**Hand-over note: small camera quadcopter for indoor flying**

I have been to see a gift and gadget chain. Its customers are beginners who want to fly round the living room and film it from a phone. They break open propellers and scratch furniture, so the chain wants a palm-sized camera quadcopter whose propellers can't touch a wall or a hand from the side. It would take 200,000 a year.

**What it must do**
- Fit the tray of the carton they already use: 190 wide, 160 long, 60 mm high, ready to fly.
- Take-off mass 68 g. That figure is already printed on the carton.
- Fly six minutes on a charge, at 20 W from a 3.7 V supply.
- Let the user change the battery without tools, and charge it with the Micro-B USB lead they pack.
- Aim the picture in flight, from 15° above level to straight down.
- Hold its height and place over a patterned floor with the sticks let go.
- Control to 50 m and picture to 30 m, in the 2.4 GHz band.
- Survive a sideways knock of 20 N on the guard and 10 N on the front of the camera.
- Let their service desk change a worn motor with hand tools.

It is used in dry rooms and lands on hard floors. Batteries travel by air, so UN 38.3 applies.

**Money**
The chain's shelf price leaves us 14 US dollars ex works, packed.

**Who makes it**
We are an ordinary consumer-goods maker with a toolroom and assembly lines. Our suppliers cast, machine, press, mould, print, cut, plate, paint and wind, and populate circuit boards. Small motors, cells, radios and camera modules are all sold locally.

# The design

**What six minutes at 20 W asks for**

Six minutes at 20 W is 2 Wh, or 540 mAh at 3.7 V. A stock pouch cell of 580 mAh covers that by only 7%, and only if fully drained; it measures 7 x 25 x 40 mm and weighs 14 g. Four motors of 4.9 g, a 2 g servo and two cameras bring the bought parts to about 36 g. That leaves some 32 g for every shell, board and screw, so walls must be thin and the plastic light.

The knocks set the other load cases. A push of 20 N on a craft near 78 g is 26 g of acceleration, and if the craft hits tail first, a 19 g battery pack pulls with 20 x 19/78 = 5 N on its latch.

**Rings that fit the tray**

Folding arms would pack smaller, but they need four hinges and still leave the propellers open. Fixed rings fit anyway. With rotors 98 mm apart across and 68 mm lengthwise, and rings 70 mm outside, the craft is 168 mm wide. The two rings on each side merge, which ties them together, and a slim body fits in the 42 mm between the left and right ducts.

Each ring is 56 mm inside, and the propeller is 45 mm across. The 5.5 mm gap lets a ring give under a knock before it reaches a blade. It is too wide for the ring to add much lift, so these are guards first.

The rings are hollow, from z 23.4 to about 32 above the floor. The lower halves, twelve spokes, four motor cups and the body's floor are one moulding, the ring frame. The upper halves and the rear cover are another, so no seam runs between those two. Slots under the rings save mass, and the craft lands on its motor cups.

**Cheap motors, held so that they can be changed**

Brushless motors would last longer. They need six transistors each, 24 in all, where brushed ones need four, and I doubt that 14 dollars stretches to that. I take coreless brushed motors of 8.5 x 20 mm, two of each hand, with the propeller pressed straight on the 1 mm shaft.

Hover takes 0.9 mN m at 30,000 rpm against a continuous rating of 1.1. At full throttle, 36,000 rpm, it takes 1.4, which is for bursts only.

Each can stands on a ledge in its cup, between three ribs set 0.1 mm tighter than its diameter. A cap grips its top and snaps under three bars with barbs 0.3 mm deep. A small screwdriver pushes the tabs in.

**One plastic for the shells**

At this volume every shell is injection moulded. ABS is stiffer, but polypropylene weighs 0.9 g/cm³ against 1.05, a seventh less. It also bends repeatedly without cracking, which the snaps, the latch and the power button's hinge all use. Walls are 0.7 mm, 0.75 in the camera head, with 0.55° of draft. The main shells pull straight up or down.

**A head that looks straight down**

A servo on the tilt axis would be simplest, but it is 15 mm long and the head is 22.4 mm wide. Side by side in the nose, they push the lens 7.5 mm off centre. So the servo lies behind the head and drives it through gears.

The sector on the head has a pitch of 52 teeth and the pinion has 34, module 0.5, on 21.5 mm centres. The head's stops stand at 22° up and 92° down. Over those 114° the servo turns 114 x 52/34 = 174°, just inside its 180°, so the ratio can't go much higher.

The moving head weighs about 3 g. Even with all of that at the lens, 17 mm from the axis, it needs 0.5 mN m. The servo's 20 mN m becomes 31 at the head.

A 10 N knock on the middle of the lens passes through the axis into two 4 mm trunnions: each seat is eased for 1.3 mm at its split, so 5 N on 2.7 x 0.7 mm is 2.6 MPa. At the bezel's edge the same knock makes about 100 mN m. The servo's clutch slips at 30 x 1.53 = 46, and the head turns to a stop on the frame.

The trunnion seats are split at the axis. The frame forms the lower half and the nose cover the upper, so the head drops in from above. The sector is PA6 and the pinion acetal, since unlike plastics wear each other less.

**A pack that forms its own underside**

A battery door would add a lid under the craft. Instead the pack's shell is the rear underside of the body. It slides out of the tail on two rails in the belly, with a latch pressed by one finger. The latch arm is 1.9 mm thick and bends 1.4 mm about 12 mm from its root: 1.5 x 1.9 x 1.4/12.2² gives 2.7% strain, under the 4% or so that handbooks allow polypropylene for repeated snaps.

The barb catches a bar of the belly. Two hooks tie that bar to the frame's floor, because the pack's 5 N and the contacts' push both pull on it.

**Ten amps, two radios and the wires between**

Four motors at 2.3 A and the electronics draw about 10 A. Two stamped phosphor bronze springs, soldered into the flight board, carry it from pads on the pack; how warm they run is still to be measured. A protection board in the pack holds the charger and cuts off on a short, which air freight needs too.

The flight board, with the inertial sensor and barometer, stands on posts above the frame's floor. The video board hangs under that floor, over vents, with a downward camera that watches the floor for drift. A small panel board under the top carries four lamps and the power switch.

Each motor's leads leave the foot of the cup and run in a groove under one wide spoke. Two 0.7 mm leads need 1.4 mm, and the groove pinches them at 1.3 in two places. They then pass through the hollow ring to a socket. The front camera's flat cable crosses the tilt axis, so tilting only bends it. Each radio has a wire aerial of 31 mm, a quarter wave at 2.4 GHz.

**How it goes together and comes apart**

Motors and caps go into the frame first, then the video board from below and the flight board from above. The camera head and servo follow as one group. The upper shell, with its panel board fitted, drops on and takes eight screws. The nose cover closes the trunnion seats, the belly goes on from below, and propellers and pack come last.

Changing a motor means taking off its propeller, the pack, belly, nose cover and upper shell, because its plug is on the flight board. That is 14 screws.

**What holds and what does not**

- **Tray:** met. The craft is 168 mm wide. It is 56 high with the camera against its upper stop, and 142 long with the camera at its furthest forward.
- **Mass, 68 g:** missed. My estimate is 78 g, to be weighed, with the walls already at the thinnest I trust to fill. The larger cell named below will add to it, and I know of no cheap way back to 68 g: can the chain correct the figure on its carton?
- **Six minutes at 20 W:** missed. Rotors at 4 x 1.55 A and electronics at 0.6 A draw 6.8 A, or 25 W, which gives 5.1 minutes if the cell is fully drained. The extra 10 g is the main cause: at 68 g, rotor power falls by a fifth, and the total of 21 W gives six minutes. As that mass is out of reach, the pack needs a larger cell before release, to be sized with its own weight counted in and checked against the room in the pack's shell and the lift left on a drained pack. It raises the draw further above 20 W: can the chain accept that for the full six minutes? The model still has the 580 mAh cell.
- **Battery change without tools:** met.
- **Micro-B charging:** the opening is 8.4 x 3.4 mm; its fit round the customer's plug is to be tested.
- **Camera angle:** met, 20° up and 90° down.
- **Holding height and place, and both radio ranges:** to be tested.
- **Propellers guarded from the side:** met. Rings from z 23.4 to about 32 surround the blades, which turn at 24.5 to 28.2. From above and below they are open to fingers, and the carton and leaflet must warn of that.
- **Both knocks:** to be tested on whole craft.
- **Landing on hard floors:** the motor cups take the blow; drop tests must show that they last.
- **Motor change with hand tools:** met, though slow.
- **UN 38.3:** to be tested.
- **14 dollars:** not costed; quotes for every part are needed before release. Brushed motors, stock modules, snap fits and one shell plastic serve it.

Lift is the other weak spot. I estimate 28 g a rotor on a full pack and 24 g at 3.7 V, so the margin over weight falls from 1.4 to 1.2 by then, and the larger cell's weight will lower both. On the same slope, 4 g for half a volt, a rotor lifts no more than its 19.5 g share near 3.1 V, before the cell is fully drained. Motor and propeller must be matched anew for more lift before release, with the larger cell counted in. Brushed motors also wear out, which is why the caps come off.

design.py (build123d, millimetres) builds the pieces and their assembly, and ends with product, the parts list, where each made piece names the folder of its shop programs. Part 1 of 2:

FILE: design.py
"""Palm-sized camera quadcopter with four fixed guard rings. The nose points to -y, the craft's left side to +x."""

import math
from functools import cache

from build123d import *


# Rotors and guard rings
ROTOR_X, ROTOR_Y = 49, 34
RING_R, DUCT_R = 35, 28
FLOOR_Z, LIP_Z, SEAM_Z = 23.4, 27, 30.6  # underside of the rings, seam in the ducts, seam round the outside
RING_LAND, RING_LEAN = 0.6, 3.6  # under a narrow land the outer wall draws in by so much toward the floor
WAIST_R, FAIRING_ANGLE = 3, 121
WALL, HEAD_WALL = 0.7, 0.75
DRAFT = 0.55
BELL_TOP, BELL_DROP, BELL_R, BELL_SPREAD = 32.9, 15.4, 26, 3.2  # the flared mouth of a duct
SADDLE_RISE, SADDLE_X, SADDLE_REACH = 2.4, 16, (14, 10)  # the swelling where two rings meet the body
SPOKE_ANGLES, CABLE_SPOKE_ANGLE = (0, 240), 120  # front left ring; the others are its mirror images
SPOKE_W, CABLE_SPOKE_W, SPOKE_H, SPOKE_BLEND = 1.6, 3.7, 2.7, 2
SPOKE_TOP = ((6.6, 16.7), (DUCT_R, 23.9))  # radius and height at the cup and at the ring
GROOVE_W, GROOVE_GRIP, GRIP_R, LEAD_HOLE = 2, 1.3, (9, 25), (3.6, 2.2)  # the groove pinches the leads at two places
RING_SLOT_R, RING_SLOT_W = 29.85, 2.1  # the rings are open underneath between bridges
RING_SLOTS = ((20, 22), (60, 20), (90, 28), (147, 24), (180, 28), (215, 30), (270, 42), (330, 42))  # middle and span in degrees
NOTCH_W, NOTCH_H = 6, 1.2
STUB_ANGLES, STUB_R, STUB_D, STUB_Z, STUB_ROUND = (-59, 41), 32.2, 4.4, 23.3, 0.6
STUB_SCREW_Z, STUB_SEAT_Z, RING_BOSS_D = 24.6, 25.4, 2.8

# Motors, cups and propellers
MOTOR_D, MOTOR_L, MOTOR_TOP, SHAFT_D, SHAFT_OUT = 8.5, 20, 22.7, 1, 5.5  # coreless motor 8520
CUP_D, CUP_FOOT_D, CUP_TOP, CUP_OPENING = 10.8, 9.4, 18.6, 6.4
CAP_D, CAP_TOP, CAP_TAB_W, CAP_TAB_Z = 10.3, 23.5, 3.3, 14.3
BAR_R, BAR_Z, CAP_BARB = (5.55, 6.3), (15.6, 16.5), 0.3  # a bar joins each pair of posts; the tab's barb catches under it
CAP_WINDOW = (2.6, 2.8)
POST_R, POST_W, POST_TOP = 6.3, 1.1, 20.3
PRESS, CRUSH_RIB_D, CUP_RIB_ANGLE, CUP_RIB_TOP = 0.1, 0.6, 25, 14  # three ribs in the cup and three in the cap crush on the can by so much across, and by their draft
BORE_PRESS, VENT_D = 0.03, 0.6  # the propeller's interference on the shaft, held to 0.01 by a ground core pin; the vent above it
HUB_D, HUB_Z, HUB_DOME_Z, HUB_TOP = 7.7, 24, 27.3, 30.9
BLADE = [  # radius; leading edge across and high; trailing edge across and high
    (2.6, -1.7, 27.1, 2, 24.7), (6.5, -2.1, 27.6, 3.9, 24.7), (10.5, -2.1, 27.9, 5.4, 25.1),
    (14.5, -1.8, 27.9, 5.4, 25.8), (18.5, -1.2, 27.8, 4.1, 26.5), (21.5, -0.6, 27.65, 2.6, 26.9), (22.4, -0.1, 27.55, 1.7, 27.05)]
BLADE_T, BLADE_EDGE, BLADE_BEVEL, CAMBER = 0.75, 0.3, 0.1, 0.05
PROP_ANGLES = {"front left": 55, "front right": 119, "rear left": 142, "rear right": 46}

# Body. Rows: y; half width at the seam; knuckle x, z; crease x, z; height of the crown
NOSE_ROWS = [
    (-70, 17.1, 15.5, 48.8, 13.5, 52.2, 53.1), (-58, 17.4, 15.9, 49.1, 13.6, 52.4, 53.5), (-44, 17.7, 16.4, 48.5, 13.9, 52.3, 53.7), (-36, 17.9, 16.8, 46.2, 14, 52.1, 53.6),
    (-29, 18, 16.6, 44, 14, 51.8, 53.4), (-21, 18.1, 16.4, 42.8, 13.9, 51.3, 53), (-13, 18.3, 16.4, 41.5, 13.7, 50.7, 52.4), (-9, 18.4, 16.4, 41, 13.6, 50.3, 52)]
CANOPY_ROWS = [
    (-17, 18.2, 16.4, 42, 13.8, 51.1, 52.8), (-13, 18.3, 16.4, 41.5, 13.7, 50.7, 52.4), (9, 18.6, 16.5, 39.5, 13.5, 47.5, 49.2),
    (28, 18.5, 16.1, 37.6, 12.9, 44, 45.6), (44, 17.2, 14.9, 35.8, 11.9, 40.4, 42.1), (54, 16.1, 13.9, 34.4, 11.2, 37.6, 39.2),
    (63, 15.1, 13, 32.8, 10.4, 34.4, 35.7)]
HULL_ROWS = [(-53, 17.2, 24), (-23, 18, 2), (37, 18, 2), (63, 15.1, 2)]  # y, half width at the seam, height of the keel
HULL_LEAN, HULL_R = 0.11, 4
TAIL_Y, TAIL_PROFILE = 36.5, ((22.7, 0), (24.5, 16), (25, SEAM_Z), (24, 44))  # the tail is round about this line: radius, height
CROSS_SEAM_Y, SEAM_GAP, DECK_GAP = -13, 0.3, 0.15
SILL_Y, SILL = -43, (0.3, 1)  # a bead along the nose cover's lower edge: front end; how proud and how high
CHEEK_Y, CHEEK_GAP_X, DECK_EDGE_X = -52, 17.8, 16.1
CHEEK_FRONT, CHEEK_TOP, CHEEK_R, CHEEK_RIM_X, CHEEK_BEVEL = -67.4, 53.1, 10.5, 13.4, 1
FACET_X, FACET_TOE, FACET_LEAN = 17.25, 2, 3.6  # the flat of each cheek: half width at the front of the deck, degrees toward the nose and the top
CHEEK_EDGE, CHEEK_CORNER = ((-69, 35), (-66.2, 28.8), (-60, 29.2), (CHEEK_Y, FLOOR_Z)), 2.5  # lower edge: y, z
RECESS_X, RECESS_Y, RECESS_R, RECESS_BEVEL, BULKHEAD_Y = 11.9, -44.2, 1, 0.3, -39.3
BULKHEAD_GAP = (27.5, 43)  # behind the head the wall is open between these heights, for gear, flat cable and cooling air
SLIT_X, SLIT_W, SLIT_L = 5.4, 0.8, 4
PANEL_Y, PANEL_Z, PANEL_SLOPE = 9, 49.8, 9.5
PANEL_FRAME, PANEL_WINDOW, PANEL_BEVEL, FILM_T, FILM_CORNER, DIFFUSER_T = (16, 21.6), (12.2, 18), 0.55, 0.25, 1, 0.7
BUTTON_Y, BUTTON_Z, BUTTON_D, BUTTON_SLIT, BUTTON_NECK = 36.6, 43.9, 6.6, 1, 3
HINGE_Y, HINGE_T, BUTTON_GAP, BUTTON_RISE = (33.4, 34.9), 0.4, 0.05, 0.3  # the neck is a living hinge, and the tongue stands a little proud
SIDE_LUG = (16.9, -20.4, -17.4, 34.6)  # on the deck, it backs the nose cover's side: outer x, y from and to, top
HOOK_W, HOOK_Z, HOOK_BARB = 6, 47, 0.5  # the nose cover's rear catch

# Camera head and tilt drive
TILT_Y, TILT_Z, TILT_UP, TILT_DOWN = -53, 39.5, 20, 90
OVERTRAVEL, STOP_R, STOP_X, STOP_T = 2, (6, 9), 10.1, 1.8  # the stops lie so many degrees beyond the travel; the lug on the head's left side
HEAD_ROWS = [(-13.2, 10.1, 10, 5, 8.2), (-8.7, 11.2, 11.1, 7.4, 9.2), (-5.5, 9.8, 10.9, 7.1, 7.6), (13, 9.8, 9.6, 6.2, 6.2)]  # y, half width, half height, half of the flat on top and underneath
HEAD_BACK_R, NECK_D, NECK_L = 12.5, 19.6, 2
HEAD_BACK_BEVEL = 0.8  # on both edges of the round back, where the pinion's teeth pass
BEZEL_D, BEZEL_L, LENS_D = 22, 3.8, 3.2
BEZEL_BEAD, BEZEL_BARB, NECK_LUG_W = 0.6, 0.4, 5  # a bead in the bezel snaps behind a lug on each half of the neck
TRUNNION_D, TRUNNION_END, SHOULDER_X, KEY_W, KEY_PRESS, PLAY, SEAT_PLAY = 4, 13.5, 11.85, 4.4, 0.04, 0.2, 0.2
HEAD_SCREW, HEAD_PIN, HEAD_PIN_D, HEAD_WEB = (6.4, 4), (-6.4, 4), 1.3, 0.8
SENSOR_W, SENSOR_Y, BARREL_D, FLEX_W = 8, (-8.5, -6), 6.6, 6
MODULE, SECTOR_TEETH, PINION_TEETH, BACKLASH = 0.5, 52, 34, 0.12
GEAR_X, GEAR_T, GEAR_WEB, GEAR_RIM, MESH_ANGLE, SECTOR_CUT = -11.35, 1.5, 0.8, 1.5, -15, (-14, 4)
GEAR_CENTRES = MODULE * (SECTOR_TEETH + PINION_TEETH) / 2
SERVO_Y = TILT_Y + GEAR_CENTRES * math.cos(math.radians(MESH_ANGLE))
SERVO_Z = TILT_Z + GEAR_CENTRES * math.sin(math.radians(MESH_ANGLE))
SERVO_X, SERVO_L, SERVO_W, SERVO_EAR, SPLINE_D, SPLINE_FLAT = (-7, 8), 16, 8.2, 1.9, 3, 1.1  # 2 g micro servo
CRADLE_X, PINION_WEB = 5.4, 0.7

# Boards and fastenings
BOARD_T = 0.8
FLIGHT_BOARD, FLIGHT_Z = (-13, 13, -14, 29), 27.5
FLIGHT_SCREWS, FLIGHT_PINS = ((10.5, -11.5), (-10.5, 26.5)), ((-10.5, -11.5), (10.5, 26.5))
BAROMETER, BAROMETER_FOAM, CAMERA_PAD, FOAM_CORNER = (0, 3), (5, 5, 3), (5, 5, 4), 1  # the barometer is under the flight board
VIDEO_BOARD, VIDEO_Z, VIDEO_SCREWS = (-13, 13, -36.5, -9.4), 16.1, ((10.5, -34.2), FLIGHT_PINS[0])
PANEL_BOARD, PANEL_BOARD_Z, PANEL_SCREWS = (-4, 4, -7, 40.6), 38.4, ((0, -4.4), (0, 31.6))
SWITCH_Y, SWITCH_H, SWITCH_TRAVEL = 38.1, 2.5, 0.2
BELLY_SCREWS, TAIL_SCREWS, BODY_SCREW_Z = ((-10.6, -18), (10.6, -18)), ((-12.3, 49), (12.3, 49)), 22.6
BELLY_PIN, BELLY_PIN_D = (15.8, -3.8), 1.5  # one on each side finds the floor
EAR_X, EAR_Y, EAR_W, EAR_T = 14.3, -45, 4.6, 1  # the ears on which the nose cover is screwed down
SMALL_SCREW, BODY_SCREW = (1.4, 4), (1.4, 5)  # tapping screws: diameter, length
BOARD_HOLE, WELL_D, BOSS_D = 1.7, 3.1, 2.9
STERN_HOOK_X, STERN_HOOK_Y, STERN_HOOK_H = (6.3, 7.9), 57, 1.6  # a hook on each side of the latch; the edge of the floor that it holds on to; its height
FLOOR_WINDOWS = ((-4.4, 4.4, -38.2, -15), (-12.4, -6.6, -38, -21), (9.8, 16, -31, -21), (-8.5, 8.5, -17, -4), (-13.6, 13.6, -8.6, -0.4), (-15.6, 15.6, 6.4, 23.6),
                 (-8.6, 8.6, 20, 40), (-15.5, 15.5, 29.2, 45), (-9.8, 9.8, 40, STERN_HOOK_Y), (-6, 6, 52, 58.6), (-57, -32.5, -1.6, 1.6), (32.5, 57, -1.6, 1.6))  # x from and to, y from and to
AERIAL_X, AERIAL_SLOT, AERIAL_L = -14.3, (2, 10), 31  # a slot in the floor keeps the Wi-Fi aerial upright and clear of the pinion
SADDLE_WINDOW = ((18.2, 18), (30.5, 3.3))  # inner and outer end: x, half width
FAIRING_WINDOW = ((17.4, 43.5), (24.6, 54.6), (17.4, 50.3))
FLOW_Y, FLOW_Z, FLOW_D, FLOW_L, FLOW_BASE, FLOW_LEAD_IN = -19.5, 7.1, 5, 6.2, 6, 0.7
VENT_Y, VENT, VENT_PITCH, VENTS = -30.8, (1.6, 10), 4, 5  # they cool the video board and show its status lamps

# Sockets and solder holes
MOTOR_SOCKET_X, MOTOR_SOCKET_Y = 10, (-1.5, 4)  # Molex Pico-EZmate, 2.5 A a contact
LINK_SOCKET, SERVO_SOCKET, LIGHT_SOCKET = (-4.1, -11.2), (4.8, -11.2), (-9.8, 20)  # JST SH, top entry, on the flight board
VIDEO_SOCKET, PANEL_SOCKET = (-3.4, -16.2), (0.6, 21)  # JST SH on the video and panel boards
CAMERA_SOCKET, FLOW_SOCKET = (0, -32.4), (0, -15)  # under the video board: flat cables of 17 ways at 0.3 and 8 ways at 0.5
RADIO_AERIAL, VIDEO_AERIAL, CELL_TABS = (7.2, 26), (-10.9, -30), (7.8, 9.6)

# Battery
PACK_Y, PACK_TOP, PACK_LEAD_IN = -4, 16, (2.4, 1)  # shoulders and flanges taper to the nose: length, height
BAY_FRONT, BAY_BACK = (-5.3, -5.05), (-4.4, -4.2, -4.3)  # the wall that closes the bay: y of its faces from the keel up
BAY_WINDOW_X, MOUTH_EASE = (7.1, 14.5), 1.2
CHARGE_PORT = (8.4, 3.4)  # opening for a USB Micro-B plug
RAIL_NECK, RAIL_FLANGE, RAIL_Z = 7.6, 9.6, 17
LEDGE_WINDOW_X, LEDGE_WINDOW_Y, LEDGE_WINDOW_L, LEDGE_END, STERN_R = (10.2, 14.9), (5.5, 21.5, 37.5), 14, (52, 56), 23.1
LATCH_W, LATCH_ROOT, LATCH_Z, LATCH_T, LATCH_END, LATCH_BARB, LATCH_SWING = 8, 47, 20, 1.9, 63.5, 1.4, 7.2
LATCH_TAPER, LATCH_FOOT, LATCH_PLAY, LATCH_RIB = 0.45, 8, 0.1, 3  # a rib so deep stiffens the roof under the latch's post
CLIPS, CLIP_W, CLIP_REACH, CLIP_NOSE, CLIP_BARB = ((5, -1), (52, -1), (5, 1), (38, 1)), 2.4, 4.4, 1.6, 0.5  # y, and keel or roof
CELL, CELL_Y, CELL_Z, CELL_PAD, PAD_PITCH = (25, 40, 7), 23, 5.55, (21, 3.5, 4), 20
CELL_RIB_L, CELL_RIB_PITCH = 10, 26  # two ribs in each half run along the cell's side and keep it from sliding on its leads
PAD_SINK = 0.7  # a foam pad gives by so much where it is stuck on, and by 0.5 at its other face: 30% in all
THERMISTOR, THERMISTOR_PADS = (4.2, 8), (4.2, 1.2)  # on the cell, and on the protection board
GUARD_Y, GUARD_BOARD = -3.1, (22, 3, 15.1)  # protection board: front face; width, lower and upper edge
CONTACT_X, CONTACT_Y, CONTACT_T, CONTACT_R = 3.4, -7.1, 0.3, 0.6
CONTACT_W, CONTACT_TAPER, CONTACT_SLIT = (3.2, 5), (17.5, 23.9), (0.6, 4.5)  # widths, and how far below the top they hold; the slit between the fingers
CONTACT_LEGS, CONTACT_BENDS, CONTACT_PRELOAD = (24.6, 0.3, 8.45, 1.2), (90, 77, 35), 11  # the pack bends the leaf back by so many degrees
TINE_W, TINE_L, TINE_HOLE, CONTACT_WINDOW = 0.9, 1.3, 1.1, (5.4, 6.3, 14.5)  # the pack's window: width, lower and upper edge
TINES = [(side * CONTACT_X + end * (CONTACT_W[0] - TINE_W) / 2, CONTACT_Y + CONTACT_T / 2) for side in (1, -1) for end in (1, -1)]

ROTORS = {"front left": (1, -1), "front right": (-1, -1), "rear left": (1, 1), "rear right": (-1, 1)}
CENTRES = [(sx * ROTOR_X, sy * ROTOR_Y) for sx, sy in ROTORS.values()]
SLOPE = math.tan(math.radians(DRAFT))
PANEL_PLANE = Plane(Location((0, PANEL_Y, PANEL_Z), (-PANEL_SLOPE, 0, 0)))
SIDEWAYS = Plane.YZ.location  # lays a rib's draft along x
UP = (Align.CENTER, Align.CENTER, Align.MIN)


def polar(r, angle, centre=(0, 0)):
    return centre[0] + r * math.cos(math.radians(angle)), centre[1] + r * math.sin(math.radians(angle))


def ring_places(angle):
    """That direction at the front left rotor, and its mirror images at the other three."""
    x, y = polar(1, angle)
    return [Location((sx * ROTOR_X, sy * ROTOR_Y), math.degrees(math.atan2(-sy * y, sx * x))) for sx, sy in ROTORS.values()]


STUBS = [tuple((place * Pos(STUB_R, 0)).position)[:2] for angle in STUB_ANGLES for place in ring_places(angle)]


def block(x0, x1, y0, y1, z0, z1):
    return Solid.make_box(abs(x1 - x0), abs(y1 - y0), abs(z1 - z0), Plane((min(x0, x1), min(y0, y1), min(z0, z1))))


def rib(x0, x1, y0, y1, root, tip):
    """A drafted rib or pocket along z, with these sizes at its tip."""
    (x0, x1), (y0, y1) = sorted((x0, x1)), sorted((y0, y1))
    frames = [Wire.make_polygon([(x0 - g, y0 - g, z), (x1 + g, y0 - g, z), (x1 + g, y1 + g, z), (x0 - g, y1 + g, z)]) for g, z in ((SLOPE * abs(tip - root), root), (0, tip))]
    return Solid.make_loft(frames, ruled=True)


def peg(d, root, tip, at=(0, 0)):
    """A drafted post or cored hole along z, of diameter d at its tip."""
    return Solid.make_cone(d / 2 + SLOPE * abs(tip - root), d / 2, abs(tip - root), Plane((*at, root), z_dir=(0, 0, tip - root)))


def rod(d, z0, z1, at=(0, 0)):
    return Solid.make_cylinder(d / 2, abs(z1 - z0), Plane((*at, min(z0, z1))))


def cross_rod(d, x0, x1, y=0, z=0):
    return Solid.make_cylinder(d / 2, abs(x1 - x0), Plane((min(x0, x1), y, z), x_dir=(0, 1, 0), z_dir=(1, 0, 0)))


def across(points, x0, x1):
    """A side view (y, z) drawn out along x."""
    return Solid.extrude(Face(Wire.make_polygon([(x0, y, z) for y, z in points])), (x1 - x0, 0, 0))


def lengthwise(points, y0, y1):
    """A cross section (x, z) drawn out along y."""
    return Solid.extrude(Face(Wire.make_polygon([(x, y0, z) for x, z in points])), (0, y1 - y0, 0))


def turned(points, at=(0, 0)):
    """A profile (radius, z) turned about an upright line."""
    return Solid.revolve(Face(Wire.make_polygon([(r, 0, z) for r, z in points])), 360, Axis.Z).moved(Location(at))


def pilot(screw, mouth, end, at=(0, 0)):
    """The cored hole for a tapping screw, with its lead-in; beyond the thread it has draft."""
    r, way, depth = 0.39 * screw[0], math.copysign(1, end - mouth), abs(end - mouth)
    return turned([(0, mouth - way * 0.01), (r + 0.2, mouth - way * 0.01), (r, mouth + way * 0.3), (r, mouth + way * 2.5), (r - SLOPE * (depth - 2.5), end), (0, end)], at)


def path(*steps):
    """A closed outline: a point is reached by a line, a pair of points by an arc through the first."""
    edges, here = [], steps[0]
    for step in (*steps[1:], steps[0]):
        curved = isinstance(step, list)
        there = step[1] if curved else step
        if math.dist(here, there) > 1e-6:
            edges.append(Edge.make_three_point_arc(here, *step) if curved else Edge.make_line(here, there))
        here = there
    return Wire(edges)


def inset_line(points, wall):
    """A run of points (x, z) that goes up the left side and over the top, moved inward by the wall."""
    normals = [Vector(a[1] - b[1], b[0] - a[0]).normalized() for a, b in zip(points, points[1:])]
    pairs = zip([normals[0], *normals], [*normals, normals[-1]])
    return [(x + (shift := (m + n) * (wall / (1 + m.dot(n)))).X, z + shift.Y) for (x, z), (m, n) in zip(points, pairs)]


# The skin

def ring_plan(inset, z):
    """The outline of all four rings with their waists and tail fairings, drawn in by inset."""
    r, fillet_r, front, rear = RING_R - inset, WAIST_R + inset, (ROTOR_X, -ROTOR_Y), (ROTOR_X, ROTOR_Y)
    waist, nose = math.degrees(math.asin(ROTOR_Y / (RING_R + WAIST_R))), 220
    waist_centre, nose_centre = polar(RING_R + WAIST_R, waist, front), polar(RING_R + WAIST_R, nose, front)
    fairing = polar(r, FAIRING_ANGLE, rear)
    tail = polar(19, FAIRING_ANGLE + 90, fairing)
    side = [polar(fillet_r, 90, nose_centre), polar(fillet_r, 65, nose_centre), polar(r, nose, front), polar(r, -45, front), polar(r, waist, front),
            polar(fillet_r, 180, waist_centre), polar(r, -waist, rear), polar(r, 45, rear), fairing, tail]
    a, b = [(x, y, z) for x, y in side], [(-x, y, z) for x, y in side[::-1]]
    return path(a[0], a[1:3], a[3:5], a[5:7], a[7:9], a[9], b[0], b[1], b[2:4], b[4:6], b[6:8], b[8:10])


def ring_prism(inset, z0, z1):
    return Solid.extrude(Face(ring_plan(inset, z0)), (0, 0, z1 - z0))


def ring_tub(wall, top=SEAM_Z):
    """The lower half of the rings, or with wall the room in it."""
    land = SEAM_Z - RING_LAND
    lean = RING_LEAN / (land - FLOOR_Z)
    return Solid.make_loft([ring_plan(wall * math.hypot(1, lean) + lean * max(land - z, 0), z) for z in (FLOOR_Z + wall, land, top)], ruled=True)


def deck_height(x, y):
    """The top of the rings: two flared mouths that blend into a crest and rise to the body."""
    drops = [BELL_DROP / (1 + math.exp((math.hypot(x - ROTOR_X, y - cy) - BELL_R) / BELL_SPREAD)) for cy in (-ROTOR_Y, ROTOR_Y)]
    saddle = SADDLE_RISE * math.exp(-((x - SADDLE_X) / SADDLE_REACH[0]) ** 2 - (y / SADDLE_REACH[1]) ** 2)
    return BELL_TOP - sum(d ** 3 for d in drops) ** (1 / 3) + saddle


@cache
def under_deck(wall):
    """All that lies under the top of the left pair of rings, or a wall deeper."""
    def point(x, y):
        steep = math.hypot(1, (deck_height(x + 0.1, y) - deck_height(x - 0.1, y)) / 0.2, (deck_height(x, y + 0.1) - deck_height(x, y - 0.1)) / 0.2)
        return Vector(x, y, deck_height(x, y) - wall * steep)
    grid = [[point(11 + 2.5 * i, 2.5 * j) for j in range(-29, 30)] for i in range(31)]
    return Solid.extrude(Face.make_surface_from_array_of_points(grid, tol=0.003, min_deg=3, max_deg=3), (0, 0, -40))


def both_sides(left):
    return [left, left.mirror(Plane.YZ)]


@cache
def tail_scrap(wall):
    """What lies behind the rounded tail."""
    profile = [(r - wall, z) for r, z in TAIL_PROFILE]
    return block(-30, 30, 48, 70, 1, 43) - turned([(0, 0), *profile, (0, profile[-1][1])], (0, TAIL_Y))


@cache
def canopy(wall):
    """The rear top of the body, or with wall the room in it."""
    sections = []
    for y, w, kx, kz, cx, cz, crown in CANOPY_ROWS:
        line = inset_line([(w, SEAM_Z), (kx, kz), (cx, cz), (cx / 2, crown - (crown - cz) / 4), (-cx / 2, crown - (crown - cz) / 4)], wall * 1.03)
        a, b = [(x, y, z) for x, z in line[:3]], [(-x, y, z) for x, z in line[2::-1]]
        foot = [(side * line[0][0], y, SEAM_Z - 2 - wall) for side in (1, -1)]
        sections.append(path(foot[0], a[0], a[1:], [(0, y, crown - wall * 1.05), b[0]], b[1:], foot[1]))
    return (Solid.make_loft(sections) - tail_scrap(wall)).solid()


@cache
def nose(wall):
    """The front top of the body with its flat, bevelled cheeks, or with wall the room in it."""
    sections, low = [], FLOOR_Z - 1 - wall
    for y, w, kx, kz, cx, cz, crown in NOSE_ROWS:
        line = inset_line([(w, SEAM_Z), (kx, kz), (cx, cz), (cx / 2, crown - (crown - cz) / 4), (0, crown)], wall)
        a, b = [(x, y, z) for x, z in line[:3]], [(-x, y, z) for x, z in line[2::-1]]
        foot = [(side * (line[0][0] + 0.8), y, low) for side in (1, -1)]
        sections.append(path(foot[0], a[0], a[1:], [(0, y, crown - wall), b[0]], b[1:], foot[1]))

    def front(x, back):
        r, centre = CHEEK_R - wall - back / 2, (CHEEK_FRONT + CHEEK_R + back / 2, CHEEK_TOP - CHEEK_R)
        low, mid, high = [(x, *polar(r, angle, centre)) for angle in (179, 135, 90)]
        return path((x, low[1] - 0.4, 15), low, [mid, high], (x, high[1] + 9, 60), (x, 0, 60), (x, 0, 15))

    rim, out = CHEEK_RIM_X - 0.45 * wall, 6
    bevels = [front(-rim - out, CHEEK_BEVEL * out), front(-rim, 0), front(rim, 0), front(rim + out, CHEEK_BEVEL * out)]
    scrap = block(0, 10, -30, 50, -20, 30).moved(Location((FACET_X - wall, CHEEK_Y, SEAM_Z), (0, -FACET_LEAN, -FACET_TOE)))
    return ((Solid.make_loft(sections) & Solid.make_loft(bevels, ruled=True)) - both_sides(scrap)).solid()


@cache
def hull(wall):
    """The lower body from its keel up past the seam, or with wall the room in it."""
    sections, top = [], SEAM_Z + 3 + wall
    for k, (y, w, keel) in enumerate(HULL_ROWS):
        r, y, keel = HULL_R - wall, y + wall * (0.33 if k < 2 else 0), keel + wall * 1.02
        centre = (w - wall - HULL_LEAN * (SEAM_Z - keel - r) - r, keel + 0.15 + r)
        a = [(x, y, z) for x, z in (polar(r, -89.2, centre), polar(r, -48, centre), polar(r, -6.3, centre), (w - wall + HULL_LEAN * (top - SEAM_Z), top))]
        b = [(-x, y, z) for x, y, z in a[::-1]]
        sections.append(path((0, y, keel), a[0], a[1:3], a[3], b[0], b[1], b[2:]))
    return (Solid.make_loft(sections, ruled=True) - tail_scrap(wall)).solid()


def spoke(width, drop=0, reach=DUCT_R + 3, start=CUP_D / 2 - 0.65):
    """A spoke along +x that rises from the cup to the ring; dropped by a wall it is the groove for the leads, which opens downward."""
    (r0, z0), (r1, z1) = SPOKE_TOP
    def section(x, top, depth):
        foot = width / 2 + depth * (SLOPE if drop else -1 / 40)
        return Wire.make_polygon([(x, -width / 2, top), (x, width / 2, top), (x, foot, top - depth), (x, -foot, top - depth)])
    depth = SPOKE_H + drop
    stations = [(start, z0, depth), (r0, z0, depth), (r1, z1, depth), (reach, z1, depth if drop else z1 - FLOOR_Z - 0.1)]
    return Solid.make_loft([section(x, top - drop, d) for x, top, d in stations], ruled=True)


def spoke_blend(width):
    """The spoke's top sweeps up and out into the wall of the duct."""
    (r0, z0), (r1, z1) = SPOKE_TOP
    def section(back, grow):
        x, half = r1 - back, width / 2 - 0.08 + grow
        z = z1 - back * (z1 - z0) / (r1 - r0)
        return Wire.make_polygon([(x, -half, z - 0.05 + grow), (x, half, z - 0.05 + grow), (x, half, min(z, z1) - 0.8), (x, -half, min(z, z1) - 0.8)])
    return Solid.make_loft([section(SPOKE_BLEND, 0), section(SPOKE_BLEND / 3, 0.3), section(-0.2, 0.9)])


# Shells

def make_upper_shell():
    """The tops of the four rings and the rear cover, with the panel frame and the power button's tongue."""
    with BuildPart() as rings:
        add(ring_prism(0, SEAM_Z, 40))
        add([rod(2 * RING_R - 2.4, LIP_Z, SEAM_Z + 1, centre) for centre in CENTRES])
        add([rod(2 * DUCT_R, 20, 45, centre) for centre in CENTRES], mode=Mode.SUBTRACT)
        add(under_deck(0), mode=Mode.INTERSECT)
    with BuildPart() as ring_room:
        add(ring_prism(WALL, 24, 40))
        add(under_deck(WALL), mode=Mode.INTERSECT)
    with BuildPart() as lip:  # runs on under the nose cover
        add(canopy(WALL + 0.1) & block(-12, 12, CROSS_SEAM_Y - 1.6, CROSS_SEAM_Y + 0.5, 45, 55))
        add(canopy(WALL / 2) & block(-12, 12, CROSS_SEAM_Y + SEAM_GAP / 2, CROSS_SEAM_Y + 1.2, 45, 55))
        add(canopy(WALL + 0.1 + WALL), mode=Mode.SUBTRACT)
        add(block(-HOOK_W / 2 - 0.5, HOOK_W / 2 + 0.5, -20, CROSS_SEAM_Y + SEAM_GAP / 2, 45, 55), mode=Mode.SUBTRACT)
        add(rib(-HOOK_W / 2, HOOK_W / 2, CROSS_SEAM_Y + SEAM_GAP / 2 + 0.06, CROSS_SEAM_Y + 1, 51.9, HOOK_Z))
    with BuildPart() as panel_frame:
        with BuildSketch(PANEL_PLANE):
            RectangleRounded(*PANEL_FRAME, 2.1)
        extrude(amount=1.5, dir=(0, 0, -1))
        chamfer(panel_frame.faces().filter_by(PANEL_PLANE).sort_by(Axis.Z)[-1].edges(), PANEL_BEVEL)
    with BuildPart() as shell:
        add(both_sides(rings.part))
        add(canopy(0) & across([(CROSS_SEAM_Y + SEAM_GAP / 2, 60), (CROSS_SEAM_Y + SEAM_GAP / 2, SEAM_Z), (18, SEAM_Z), (20, SEAM_Z - 1), (42, SEAM_Z - 1), (44, SEAM_Z), (70, SEAM_Z), (70, 60)], -25, 25))
        add(both_sides(ring_room.part), mode=Mode.SUBTRACT)
        add(canopy(WALL), mode=Mode.SUBTRACT)
        add([block(-DECK_EDGE_X, DECK_EDGE_X, -70, CROSS_SEAM_Y + SEAM_GAP / 2, 20, 40), block(-CHEEK_GAP_X, CHEEK_GAP_X, -70, CHEEK_Y, 20, 40)], mode=Mode.SUBTRACT)
        add(lip.part)
        x, y0, y1, top = SIDE_LUG
        add(both_sides((block(DECK_EDGE_X, x, y0, y1, SEAM_Z, top) - under_deck(WALL / 2)).solid()))

        add(panel_frame.part)
        with BuildSketch(PANEL_PLANE.offset(-WALL)):
            RectangleRounded(PANEL_WINDOW[0] + 1.4, PANEL_WINDOW[1] + 1.2, 1)
        extrude(amount=3, dir=(0, 0, -1), mode=Mode.SUBTRACT)
        with BuildSketch(PANEL_PLANE):
            RectangleRounded(*PANEL_WINDOW, 0.7)
        extrude(amount=2, dir=(0, 0, -1), both=True, mode=Mode.SUBTRACT)

        crown = rod(BUTTON_D - 2 * BUTTON_SLIT - 0.3, BUTTON_Z - 3, BUTTON_Z + 3, (0, BUTTON_Y)) & block(-5, 5, HINGE_Y[1], 45, 35, 50)
        add((crown & canopy(-BUTTON_RISE)) - canopy(WALL / 2))
        with BuildSketch(Plane.XY.offset(BUTTON_Z - 3)):
            with Locations((0, BUTTON_Y)):
                Circle(BUTTON_D / 2)
                Circle(BUTTON_D / 2 - BUTTON_SLIT, mode=Mode.SUBTRACT)
                Rectangle(BUTTON_NECK, BUTTON_D, align=(Align.CENTER, Align.MAX), mode=Mode.SUBTRACT)
        extrude(amount=6, mode=Mode.SUBTRACT)
        add(block(-0.3, 0.3, HINGE_Y[1], BUTTON_Y + 0.6, BUTTON_Z - 3, BUTTON_Z + 3) - canopy(0.05), mode=Mode.SUBTRACT)
        add(block(-BUTTON_NECK / 2 - 0.3, BUTTON_NECK / 2 + 0.3, *HINGE_Y, BUTTON_Z - 3, BUTTON_Z + 3) & canopy(HINGE_T), mode=Mode.SUBTRACT)

        plunger = peg(1.4, BUTTON_Z, PANEL_BOARD_Z + BOARD_T + SWITCH_H + BUTTON_GAP, (0, SWITCH_Y))
        bosses = [peg(BOSS_D, 55, PANEL_BOARD_Z + BOARD_T, at) for at in PANEL_SCREWS] + [peg(BOSS_D, 45, FLOOR_Z + WALL, at) for at in TAIL_SCREWS]
        add([(post & canopy(WALL / 2).fuse(block(-15, 15, 40, 53, 20, 30))).solid() for post in (plunger, *bosses)])
        boss = peg(RING_BOSS_D, 34, STUB_SEAT_Z)
        add([half for at in STUBS if at[0] > 0 for half in both_sides((boss.moved(Location(at)) & under_deck(WALL / 2)).solid())])
        add([pilot(SMALL_SCREW, STUB_SEAT_Z, STUB_SCREW_Z + SMALL_SCREW[1] + 0.55, at) for at in STUBS], mode=Mode.SUBTRACT)
        add([pilot(SMALL_SCREW, PANEL_BOARD_Z + BOARD_T, roof, at) for at, roof in zip(PANEL_SCREWS, (50.3, 43.9))], mode=Mode.SUBTRACT)
        add([pilot(BODY_SCREW, FLOOR_Z + WALL, 35.5, at) for at in TAIL_SCREWS], mode=Mode.SUBTRACT)
    return shell.part


def tab_slot():
    return rib(3, 8, -CAP_TAB_W / 2 - 0.15, CAP_TAB_W / 2 + 0.15, POST_TOP + 1, CAP_TAB_Z - 0.3)


def foot_slot():
    return rib(0, CUP_D, -GROOVE_W / 2, GROOVE_W / 2, -1, MOTOR_TOP - MOTOR_L + 1.4)


def ear_well():
    """The way of screw and driver up to the left ear.."""
    return rib(EAR_X - 1.45, EAR_X + 1.5, EAR_Y - EAR_W / 2, EAR_Y + EAR_W / 2, FLOOR_Z - 1, TILT_Z - EAR_T)


def stop_well():
    """The room under the lug that stops the head's upward tilt.."""
    return rib(STOP_X - 0.2, RECESS_X + 0.1, TILT_Y + STOP_R[0] - 0.4, TILT_Y + STOP_R[1] - 0.6, FLOOR_Z - 1, TILT_Z - 5.2)


def trunnion_seat():
    """Half in the frame and half in the nose cover, each with a lead-in.."""
    r = (TRUNNION_D + SEAT_PLAY) / 2
    mouth = [(TILT_Y - r - 0.3, TILT_Z), (TILT_Y - r + 0.2, TILT_Z - 0.8), (TILT_Y + r - 0.2, TILT_Z - 0.8), (TILT_Y + r + 0.3, TILT_Z), (TILT_Y + r - 0.2, TILT_Z + 0.8), (TILT_Y - r + 0.2, TILT_Z + 0.8)]
    return cross_rod(2 * r, -14, 14, TILT_Y, TILT_Z) + across(mouth, -14, 14)


def crush_ribs(root, tip, angle):
    """Three round ribs that grip the motor's can, with a lead-in at their tips.."""
    crest, way = (MOTOR_D - PRESS) / 2, math.copysign(1, tip - root)
    lead_in = lengthwise([(crest - 0.1, tip - way * 0.8), (crest + 0.5, tip + way * 0.1), (crest - 0.1, tip + way * 0.1)], -1, 1)
    one = peg(CRUSH_RIB_D, root, tip, (crest + CRUSH_RIB_D / 2, 0)) - lead_in
    return [one.rotate(Axis.Z, angle + 120 * k) for k in range(3)]


@cache
def motor_cup():
    """The motor is pressed down between three ribs on to a ledge. Three slots between the spokes take the cap's tabs."""
    bore, seat, widest = MOTOR_D / 2 + 0.05, MOTOR_TOP - MOTOR_L, SPOKE_TOP[0][1] - 0.3
    with BuildPart() as cup:
        with BuildSketch(Plane.XZ):
            Polygon((CUP_FOOT_D / 2 - 0.75, 0), (CUP_FOOT_D / 2, 0), (bore + WALL + 0.02, seat - 0.4), (CUP_D / 2, widest), (CUP_D / 2 - 0.03, CUP_TOP), (CUP_D / 2 - WALL - 0.05, CUP_TOP),
                    (bore, seat), (CUP_OPENING / 2, seat), (CUP_OPENING / 2 + 0.1, seat - 0.8), (CUP_FOOT_D / 2 - 0.8, seat - 0.8), align=None)
        revolve(axis=Axis.Z)
        add(crush_ribs(seat - 0.2, CUP_RIB_TOP, CUP_RIB_ANGLE))
        post = [(CAP_D / 2 - 0.3, widest - 2.9), (POST_R, widest - 0.8), (POST_R - 0.1, POST_TOP - 0.3), (POST_R - 0.4, POST_TOP), (CAP_D / 2 - 0.1, POST_TOP), (CAP_D / 2 - 0.1, CUP_TOP), (CAP_D / 2 - 0.3, CUP_TOP)]
        bar = (rod(2 * BAR_R[1], *BAR_Z) - rod(2 * BAR_R[0], *BAR_Z)) & block(0, CUP_D, -CAP_TAB_W / 2 - 0.5, CAP_TAB_W / 2 + 0.5, 0, CUP_TOP)
        with PolarLocations(0, 3, 60):
            add([lengthwise(post, side * (CAP_TAB_W / 2 + 0.1), side * (CAP_TAB_W / 2 + 0.1 + POST_W)) for side in (1, -1)])
            add(tab_slot(), mode=Mode.SUBTRACT)
            add(bar)
    return cup.part


def make_ring_frame():
    """The lower halves of the rings with spokes and motor cups, and the floor that carries board, servo and camera."""
    floor, seat = FLOOR_Z + WALL, SERVO_Z - SERVO_W / 2
    with BuildPart() as room:
        add(ring_tub(WALL, SEAM_Z + 1))
        add(hull(WALL) & block(-20, 20, 45, 70, floor, SEAM_Z + 1))
        add([peg(2 * (DUCT_R + WALL), FLOOR_Z - 1, LIP_Z, centre) for centre in CENTRES], mode=Mode.SUBTRACT)
    with BuildPart() as stub:
        add(peg(STUB_D, SEAM_Z - 0.2, STUB_Z))
        fillet(stub.edges().sort_by(Axis.Z)[0], STUB_ROUND)
    with BuildPart() as frame:
        add(ring_tub(0))
        add(hull(0) & block(-20, 20, 45, 70, FLOOR_Z, SEAM_Z))
        add([stub.part.moved(Location(at)) for at in STUBS])
        add(room.part, mode=Mode.SUBTRACT)
        add([peg(2 * DUCT_R, LIP_Z + 1, FLOOR_Z - 1, centre) for centre in CENTRES], mode=Mode.SUBTRACT)
        add([peg(STUB_D - 0.3, FLOOR_Z + 0.3, STUB_SEAT_Z, at) for at in STUBS])
        add([peg(RING_BOSS_D + 0.1, SEAM_Z + 1, STUB_SEAT_Z, at) for at in STUBS], mode=Mode.SUBTRACT)
        add([peg(2.9, STUB_Z - 1, STUB_SCREW_Z, at) for at in STUBS], mode=Mode.SUBTRACT)
        add([rod(SMALL_SCREW[0] + 0.2, STUB_Z, SEAM_Z, at) for at in STUBS], mode=Mode.SUBTRACT)

        add([motor_cup().moved(place) for place in ring_places(0)])
        add([spoke(SPOKE_W).moved(place) for angle in SPOKE_ANGLES for place in ring_places(angle)])
        add([spoke(CABLE_SPOKE_W).moved(place) for place in ring_places(CABLE_SPOKE_ANGLE)])
        add([spoke_blend(CABLE_SPOKE_W if angle == CABLE_SPOKE_ANGLE else SPOKE_W).moved(place) for angle in (*SPOKE_ANGLES, CABLE_SPOKE_ANGLE) for place in ring_places(angle)])
        notch = block(DUCT_R - 1, DUCT_R + 1.5, -NOTCH_W / 2, NOTCH_W / 2, LIP_Z - NOTCH_H, LIP_Z + 1)
        add([notch.moved(place) for angle in (*SPOKE_ANGLES, CABLE_SPOKE_ANGLE) for place in ring_places(angle)], mode=Mode.SUBTRACT)
        lead_hole = block(DUCT_R + 1.2, DUCT_R + 1.2 + LEAD_HOLE[0], -LEAD_HOLE[1] / 2, LEAD_HOLE[1] / 2, 18, floor + 1)
        grips = [block(r - 0.4, r + 0.4, side * GROOVE_GRIP / 2, side * GROOVE_W, 0, SEAM_Z) for r in GRIP_R for side in (1, -1)]
        for way in (spoke(GROOVE_W, WALL, start=CUP_D / 2 + 0.1) - grips, lead_hole, foot_slot()):
            add([way.moved(place) for place in ring_places(CABLE_SPOKE_ANGLE)], mode=Mode.SUBTRACT)
        with BuildSketch(Plane.XY.offset(FLOOR_Z - 0.1)):
            for middle, span in RING_SLOTS:
                with Locations(*ring_places(middle)):
                    SlotArc(Edge.make_circle(RING_SLOT_R, start_angle=-span / 2, end_angle=span / 2), RING_SLOT_W)
        extrude(amount=WALL + 0.15, mode=Mode.SUBTRACT)

        # Camera cradle
        add([block(-CHEEK_GAP_X, CHEEK_GAP_X, -70, CHEEK_Y, 20, 40), block(-RECESS_X - 0.3, RECESS_X + 0.3, -70, BULKHEAD_Y + 0.3, 20, 40),
             block(-DECK_EDGE_X, DECK_EDGE_X, -70, CHEEK_Y + 3, floor, 40)], mode=Mode.SUBTRACT)
        add(both_sides(rib(RECESS_X + 0.1, RECESS_X + 0.1 + WALL, TILT_Y - 3.6, BULKHEAD_Y + WALL, FLOOR_Z, TILT_Z - 0.05)))
        add(rib(-RECESS_X - 0.3, RECESS_X + 0.3, BULKHEAD_Y, BULKHEAD_Y + WALL, FLOOR_Z, BULKHEAD_GAP[0]))
        add([across([*CHEEK_EDGE, (CHEEK_Y, 20), (-70, 20)], -15, 15), across([(EAR_Y + EAR_W / 2, TILT_Z), (BULKHEAD_Y, BULKHEAD_GAP[0]), (SERVO_Y, BULKHEAD_GAP[0]), (SERVO_Y, TILT_Z)], -15, 15)], mode=Mode.SUBTRACT)
        add(rib(-RECESS_X + 0.1, GEAR_X + GEAR_T + 0.6, BULKHEAD_Y - 1, BULKHEAD_Y + 2, TILT_Z + 1, floor + 1.5), mode=Mode.SUBTRACT)
        add(trunnion_seat(), mode=Mode.SUBTRACT)
        add(both_sides(block(RECESS_X + 0.4, EAR_X + 1.5, EAR_Y - EAR_W / 2, EAR_Y + EAR_W / 2, TILT_Z - EAR_T, TILT_Z)))
        add(both_sides(block(RECESS_X + 0.4, EAR_X - 1.3, EAR_Y - EAR_W / 2, EAR_Y + EAR_W / 2, floor, TILT_Z - EAR_T)))
        add(both_sides(ear_well() + rod(SMALL_SCREW[0] + 0.2, TILT_Z - 2, TILT_Z + 1, (EAR_X, EAR_Y))), mode=Mode.SUBTRACT)
        servo_front, servo_back = SERVO_Y - SERVO_W / 2, SERVO_Y - SERVO_W / 2 + SERVO_L
        add(both_sides(rib(CRADLE_X - WALL / 2, CRADLE_X + WALL / 2, BULKHEAD_Y + 0.4, servo_back + 1.2, FLOOR_Z + 0.3, seat + 2.8)))
        add([block(-8, 8, servo_front - 0.05, servo_back + 0.05, seat, TILT_Z), rib(-8, 8, servo_front + 3, servo_back - 3, seat + 1, floor + 1)], mode=Mode.SUBTRACT)
        add(rib(SERVO_X[1] + 0.15, SERVO_X[1] + 0.15 + WALL, SERVO_Y, SERVO_Y + 6, FLOOR_Z + 0.3, seat + 2.8))

        # The head's stops: looking up, its lug meets one on the left wall; looking down, the bezel meets a lip of the floor
        up, beyond = math.tan(math.radians(TILT_UP + OVERTRAVEL)), math.radians(OVERTRAVEL)
        near, far = STOP_R[0] - 0.2, STOP_R[1] - 0.8
        add(across([(TILT_Y + near, TILT_Z - near * up), (TILT_Y + far, TILT_Z - far * up), (TILT_Y + far, TILT_Z - 5.4), (TILT_Y + near, TILT_Z - 5.4)], STOP_X, RECESS_X + 0.4))
        add(stop_well(), mode=Mode.SUBTRACT)
        lip = TILT_Y + BEZEL_D / 2 - 0.05 + (BEZEL_L - 0.6 - HEAD_ROWS[0][0]) * math.sin(beyond)
        with BuildSketch(Plane.XY.offset(FLOOR_Z)):
            Polygon((-1.5, lip), (1.5, lip), (CRADLE_X + 1, BULKHEAD_Y + 0.2), (-CRADLE_X - 1, BULKHEAD_Y + 0.2), align=None)
        extrude(amount=WALL + 0.2)

        # Board posts, the tray for the barometer's foam, windows and screw holes
        add([peg(RING_BOSS_D, FLOOR_Z + 0.3, VIDEO_Z + BOARD_T, at) for at in VIDEO_SCREWS])
        add([pilot(SMALL_SCREW, VIDEO_Z + BOARD_T, FLOOR_Z, at) for at in VIDEO_SCREWS], mode=Mode.SUBTRACT)
        width, length, _ = BAROMETER_FOAM
        with BuildSketch(Plane.XY.offset(FLOOR_Z + 0.3)):
            with Locations(BAROMETER):
                Rectangle(width + 0.1 + 2 * WALL, 2)
                Rectangle(2, length + 0.1 + 2 * WALL)
                Rectangle(width + 0.1, length + 0.1, mode=Mode.SUBTRACT)
        extrude(amount=2)
        add([peg(BOSS_D, FLOOR_Z + 0.3, BODY_SCREW_Z + BODY_SCREW[1] + 0.3, at) for at in BELLY_SCREWS])
        add([pilot(BODY_SCREW, FLOOR_Z, BODY_SCREW_Z + BODY_SCREW[1] + 1, at) for at in BELLY_SCREWS], mode=Mode.SUBTRACT)
        add([peg(BOSS_D, FLOOR_Z + 0.3, FLIGHT_Z, at) for at in FLIGHT_SCREWS] + [peg(2.4, FLOOR_Z + 0.3, FLIGHT_Z, at) for at in FLIGHT_PINS])
        add([rod(BOARD_HOLE - 0.3, FLIGHT_Z - 1, FLIGHT_Z + 1.4, at) for at in FLIGHT_PINS])
        add([pilot(SMALL_SCREW, FLIGHT_Z, FLOOR_Z - 1, at) for at in FLIGHT_SCREWS], mode=Mode.SUBTRACT)
        with BuildSketch(Plane.XY.offset(FLOOR_Z - 1)):
            (x0, half0), (x1, half1) = SADDLE_WINDOW
            Polygon((x0, -half0), (x1, -half1), (x1, half1), (x0, half0), align=None)
            Polygon(*FAIRING_WINDOW, align=None)
            fillet(vertices(), 1)
            mirror(about=Plane.YZ)
            for x0, x1, y0, y1 in FLOOR_WINDOWS:
                with Locations(((x0 + x1) / 2, (y0 + y1) / 2)):
                    RectangleRounded(x1 - x0, y1 - y0, 1.4)
            with Locations(*[(side * 10, BAROMETER[1]) for side in (1, -1)]):
                RectangleRounded(10, 3, 1.4)
            with Locations((AERIAL_X, VIDEO_AERIAL[1])):
                SlotOverall(AERIAL_SLOT[1], AERIAL_SLOT[0], rotation=90)
            with Locations(BELLY_PIN, (-BELLY_PIN[0], BELLY_PIN[1])):
                Circle((BELLY_PIN_D + PLAY) / 2)
            with Locations(*TAIL_SCREWS):
                Circle(BODY_SCREW[0] / 2 + 0.15)
        extrude(amount=WALL + 1.5, mode=Mode.SUBTRACT)
    return frame.part


def cheek_scrap():
    """What lies under the lower edge of the cheeks."""
    with BuildPart() as scrap:
        with BuildSketch(Plane.YZ):
            Polygon(*CHEEK_EDGE, (CHEEK_Y, 15), (-70, 15), align=None)
            fillet([corner for corner in vertices() if (corner.X, corner.Y) in CHEEK_EDGE[1:3]], CHEEK_CORNER)
        extrude(amount=25, both=True)
    return scrap.part

def make_nose_cover():
    """The front cover with its cheeks; its inner walls close the trunnion seats and hold the servo down. Two screws and a rear catch hold it."""
    rear, low = CROSS_SEAM_Y - SEAM_GAP / 2, TILT_Z + 0.05
    with BuildPart() as ribs:
        add(both_sides(rib(RECESS_X + 0.15, RECESS_X + 0.15 + WALL, -72, BULKHEAD_Y + WALL, 55, low)))
        add(rib(-RECESS_X - 0.3, RECESS_X + 0.3, BULKHEAD_Y, BULKHEAD_Y + WALL, 55, BULKHEAD_GAP[1]))
        add(both_sides(rib(CRADLE_X - WALL / 2, CRADLE_X + WALL / 2, SERVO_Y + 2.5, SERVO_Y + 5, 55, SERVO_Z + SERVO_W / 2)))
        add(both_sides(peg(RING_BOSS_D, 55, TILT_Z, (EAR_X, EAR_Y)) + rib(RECESS_X + 0.4, 18, EAR_Y - 0.5, EAR_Y + 0.5, 55, TILT_Z)))
        hook = [(rear - 0.08, 55), (rear, HOOK_Z - 0.15), (rear + SEAM_GAP + HOOK_BARB, HOOK_Z - 0.4), (rear + SEAM_GAP + HOOK_BARB, HOOK_Z - 0.7), (rear - 0.1, HOOK_Z - 2), (rear - 0.8, HOOK_Z - 2), (rear - 1, 55)]
        add(across(hook, -HOOK_W / 2, HOOK_W / 2))
        add(nose(WALL / 2), mode=Mode.INTERSECT)
    with BuildPart() as recess:
        with BuildSketch(Plane.XY.offset(20)):
            with Locations((0, RECESS_Y + 0.3)):
                RectangleRounded(2 * RECESS_X + 0.45, 35, RECESS_R + 0.3, align=(Align.CENTER, Align.MAX))
        extrude(amount=36, taper=DRAFT)
    with BuildPart() as cover:
        add(nose(0))
        add(recess.part, mode=Mode.SUBTRACT)
        chamfer([edge for edge in cover.edges(Select.NEW) if edge.center().Z > FLOOR_Z], RECESS_BEVEL)
        add(both_sides((nose(-SILL[0]) & under_deck(-DECK_GAP - SILL[1]) & block(14, 25, SILL_Y, 0, 15, 45)).solid()))
        add(nose(WALL), mode=Mode.SUBTRACT)
        add(block(-25, 25, rear, 0, 15, 60), mode=Mode.SUBTRACT)
        add(both_sides((under_deck(-DECK_GAP) & block(14, 25, CHEEK_Y - 0.15, 0, 15, 45)).solid()), mode=Mode.SUBTRACT)
        add(cheek_scrap(), mode=Mode.SUBTRACT)
        add(ribs.part)
        with BuildSketch(Plane.XY.offset(48)):
            with Locations((SLIT_X, rear), (-SLIT_X, rear)):
                SlotOverall(2 * SLIT_L, SLIT_W, rotation=90)
        extrude(amount=8, mode=Mode.SUBTRACT)
        add([trunnion_seat(), across([(EAR_Y + EAR_W / 2, TILT_Z), (BULKHEAD_Y, BULKHEAD_GAP[1]), (SERVO_Y, BULKHEAD_GAP[1]), (SERVO_Y, TILT_Z)], -13.5, 13.5)], mode=Mode.SUBTRACT)
        add(both_sides(pilot(SMALL_SCREW, TILT_Z, 47.3, (EAR_X, EAR_Y))), mode=Mode.SUBTRACT)
    return cover.part


def bay_mouth():
    """The notch in the tail for the pack's rail and latch: wider and higher than the rail, so that the pack's nose finds the ledges."""
    wide, high, top = RAIL_FLANGE + MOUTH_EASE, RAIL_Z + WALL + PACK_LEAD_IN[1] + MOUTH_EASE, LATCH_Z + LATCH_T + LATCH_PLAY
    half = [(wide + 0.1, PACK_TOP - 1), (wide, high), (LATCH_W / 2 + 0.8, top)]
    return lengthwise([*half, *((-x, z) for x, z in half[::-1])], LEDGE_END[1], 70)


def stern_hook():
    """Passes the pull of the pack's latch from the bar over the bay's mouth into the frame's floor."""
    face, back, top = STERN_HOOK_Y - LATCH_PLAY, STERN_HOOK_Y + 2, FLOOR_Z + STERN_HOOK_H
    floor_room = [(face, FLOOR_Z), (back + 1, FLOOR_Z), (back + 1, top), (face - 0.35, top), (face, FLOOR_Z + WALL)]
    return rib(*STERN_HOOK_X, LEDGE_END[1] + 0.05, back, LATCH_Z, top) - across(floor_room, 0, RAIL_FLANGE)


def bay_windows():
    """The wall of the bay is open on both sides of the contacts, up from the keel, and right across, down from the rim."""
    x0, x1 = BAY_WINDOW_X
    return both_sides(rib(x0, x1 - 2, BAY_FRONT[0], 0, 0, PACK_TOP - 2)), [rib(-x1, x1, PACK_Y - 1.6, 0, FLOOR_Z + 1, RAIL_Z + 1)]


def contact_lanes():
    half = BAY_WINDOW_X[0] - WALL - 0.15
    return rib(-half, half, CONTACT_Y + 0.1, PACK_Y, FLOOR_Z, HULL_ROWS[1][2] + WALL + 0.25)


def make_belly():
    """The lower body: a cover for the video board, with the seat of the downward camera, the wall behind the contacts and the rails of the battery bay. No lead ties it to the frame."""
    ledge, keel, lane = PACK_TOP + 0.2, HULL_ROWS[1][2] + WALL, BAY_WINDOW_X[0] - WALL
    with BuildPart() as room:
        add(hull(WALL))
        add(across([(70, 0), (BAY_FRONT[0], 0), (BAY_FRONT[1], FLOOR_Z + 1), (BAY_BACK[2], FLOOR_Z + 1), (BAY_BACK[1], ledge + WALL), (70, ledge + WALL)], -25, 25), mode=Mode.SUBTRACT)
        add(rib(-RECESS_X - WALL - 0.1, RECESS_X + WALL + 0.1, -70, BULKHEAD_Y + WALL + 0.2, 5, FLOOR_Z + 1), mode=Mode.SUBTRACT)
        add(block(-12.5, 12.5, HULL_ROWS[1][0] - 1, 0, 0, keel + 1) - hull(WALL + 0.12), mode=Mode.SUBTRACT)  # the keel is a little thicker
    with BuildPart() as posts:
        add([peg(WELL_D + 2 * WALL, 0, FLOOR_Z, at) for at in BELLY_SCREWS])
        add([peg(WELL_D + 2 * WALL, ledge + 0.3, FLOOR_Z, at) for at in TAIL_SCREWS])
        add([rib(x * 1.05, x * 1.5, y - 1.2, y + 1.2, ledge + 0.3, FLOOR_Z) for x, y in TAIL_SCREWS])
        add(both_sides(peg(BELLY_PIN_D + 0.4, ledge + 0.3, FLOOR_Z, BELLY_PIN)))
        add(turned([(0, 0), (5, 0), (FLOW_D / 2 + FLOW_LEAD_IN + WALL + 0.05, FLOW_Z - 3.4), (FLOW_D / 2 + FLOW_LEAD_IN + WALL, FLOW_Z + 1.8), (0, FLOW_Z + 1.8)], (0, FLOW_Y)))
        add([half for y in LEDGE_WINDOW_Y[:-1] for half in both_sides(rib(LEDGE_WINDOW_X[0], 18, y + LEDGE_WINDOW_L / 2 + 0.65, y + LEDGE_WINDOW_L / 2 + 1.35, ledge + 0.3, ledge + 2.4))])
        add(rib(-13, 13, 50, 70, ledge + 0.3, FLOOR_Z) - peg(2 * STERN_R, FLOOR_Z + 1, ledge, (0, TAIL_Y)))
        add(hull(WALL / 2), mode=Mode.INTERSECT)
    with BuildPart() as backing:  # each contact hangs in a lane, with its back on this wall
        face, t = CONTACT_Y - 0.1, WALL + 0.2
        add(rib(-lane - WALL, lane + WALL, face - t, face, keel - 0.4, PACK_TOP))
        add(both_sides(rib(lane, lane + WALL + 0.05, face - 0.3, PACK_Y - 0.9, keel - 0.4, PACK_TOP - 0.1)))
        add(rib(-t / 2, t / 2, face - 0.3, PACK_Y - 1.2, keel - 0.4, PACK_TOP - 2))
    with BuildPart() as belly:
        add(hull(0))
        add([block(-25, 25, -60, 70, FLOOR_Z, 40), block(-25, 25, -60, CHEEK_Y + 2, 0, FLOOR_Z)], mode=Mode.SUBTRACT)
        add(across([(70, 0), (BAY_BACK[0], 0), (BAY_BACK[1], ledge), (70, ledge)], -25, 25), mode=Mode.SUBTRACT)
        add(rib(-RECESS_X, RECESS_X, -70, BULKHEAD_Y, 5, FLOOR_Z + 1), mode=Mode.SUBTRACT)
        add(room.part, mode=Mode.SUBTRACT)
        add(posts.part)
        add(both_sides(turned([(0, FLOOR_Z - 1), (BELLY_PIN_D / 2, FLOOR_Z - 1), (BELLY_PIN_D / 2, FLOOR_Z + 0.8), (WALL / 2, FLOOR_Z + 2), (0, FLOOR_Z + 2)], BELLY_PIN)))
        add(both_sides(stern_hook()))
        # Rails with their lead-in, the mouth of the bay and the lanes of the contacts
        with BuildSketch(Plane.XY.offset(PACK_TOP - 1)):
            half = [(RAIL_NECK + PLAY, BAY_BACK[1]), (RAIL_NECK + PLAY, LEDGE_END[0]), (RAIL_NECK + PLAY + MOUTH_EASE, LEDGE_END[1] + 0.1)]
            Polygon(*half, *((-x, y) for x, y in half[::-1]), align=None)
        extrude(amount=2.5, mode=Mode.SUBTRACT)
        for openings in (bay_mouth(), *bay_windows(), contact_lanes()):
            add(openings, mode=Mode.SUBTRACT)
        add(backing.part)
        add([peg(WELL_D, 0, BODY_SCREW_Z, at) for at in BELLY_SCREWS] + [peg(WELL_D, PACK_TOP, BODY_SCREW_Z, at) for at in TAIL_SCREWS], mode=Mode.SUBTRACT)
        add([rod(BODY_SCREW[0] + 0.3, BODY_SCREW_Z - 1, FLOOR_Z + 1, at) for at in (*BELLY_SCREWS, *TAIL_SCREWS)], mode=Mode.SUBTRACT)
        seat = (FLOW_D + PLAY) / 2
        window = [(0, 1), (3.9, 1), (2.3, FLOW_Z - 1.2), (1.5, FLOW_Z - 0.5), (1.5, FLOW_Z), (seat, FLOW_Z), (seat, FLOW_Z + 0.8), (seat + FLOW_LEAD_IN, FLOW_Z + 1.9), (0, FLOW_Z + 1.9)]
        add(turned(window, (0, FLOW_Y)), mode=Mode.SUBTRACT)
        with BuildSketch():
            with Locations((0, VENT_Y)), GridLocations(VENT_PITCH, 0, VENTS, 1):
                SlotOverall(VENT[1], VENT[0], rotation=90)
        extrude(amount=VIDEO_Z - 1, mode=Mode.SUBTRACT)
        with BuildSketch(Plane.XY.offset(PACK_TOP)):
            with Locations(*[(side * sum(LEDGE_WINDOW_X) / 2, y) for side in (1, -1) for y in LEDGE_WINDOW_Y]):
                RectangleRounded(LEDGE_WINDOW_X[1] - LEDGE_WINDOW_X[0], LEDGE_WINDOW_L, 1)
        extrude(amount=1.2, mode=Mode.SUBTRACT)
    return belly.part


# Rotors

def cap_window():
    return block(MOTOR_D / 2 - 0.6, CAP_D, -CAP_WINDOW[0] / 2, CAP_WINDOW[0] / 2, CAP_TOP - CAP_WINDOW[1], CAP_TOP + 1)


def make_motor_cap():
    """Grips the motor's can and keeps it in its cup. Its three tabs stand clear of the can and snap under the bars; pushed in with a screwdriver, they let go."""
    bore, tab, catch, skirt = MOTOR_D / 2 + 0.03, BAR_R[0] - 0.05, BAR_Z[0] - 0.2, CUP_TOP + 0.1
    with BuildPart() as cap:
        with BuildSketch(Plane.XZ):
            Polygon((1.6, MOTOR_TOP), (bore, MOTOR_TOP), (bore, POST_TOP + 0.9), (tab - WALL - 0.2, POST_TOP + 0.3), (tab - WALL, CAP_TAB_Z), (tab - 0.1, CAP_TAB_Z), (BAR_R[0] + CAP_BARB, catch - 0.25),
                    (BAR_R[0] + CAP_BARB, catch), (tab, catch), (CAP_D / 2 + 0.03, CAP_TOP - 0.25), (CAP_D / 2 - 0.25, CAP_TOP), (1.6, CAP_TOP), align=None)
        revolve(axis=Axis.Z)
        with BuildSketch(Plane.XY.offset(CAP_TAB_Z)):
            Circle(CAP_D)
            with PolarLocations(0, 3, 60):
                Rectangle(CAP_D, CAP_TAB_W, align=(Align.MIN, Align.CENTER), mode=Mode.SUBTRACT)
        extrude(amount=skirt - CAP_TAB_Z, mode=Mode.SUBTRACT)
        with PolarLocations(0, 3, 60):  # behind the cup's posts, notches free the tabs further up
            add([block(0, CAP_D, side * CAP_TAB_W / 2, side * (CAP_TAB_W / 2 + WALL), skirt, POST_TOP + 0.1) for side in (1, -1)], mode=Mode.SUBTRACT)
        with PolarLocations(0, 3):
            add(cap_window(), mode=Mode.SUBTRACT)
        add(crush_ribs(MOTOR_TOP + 0.1, POST_TOP + 0.6, 60))
    return cap.part
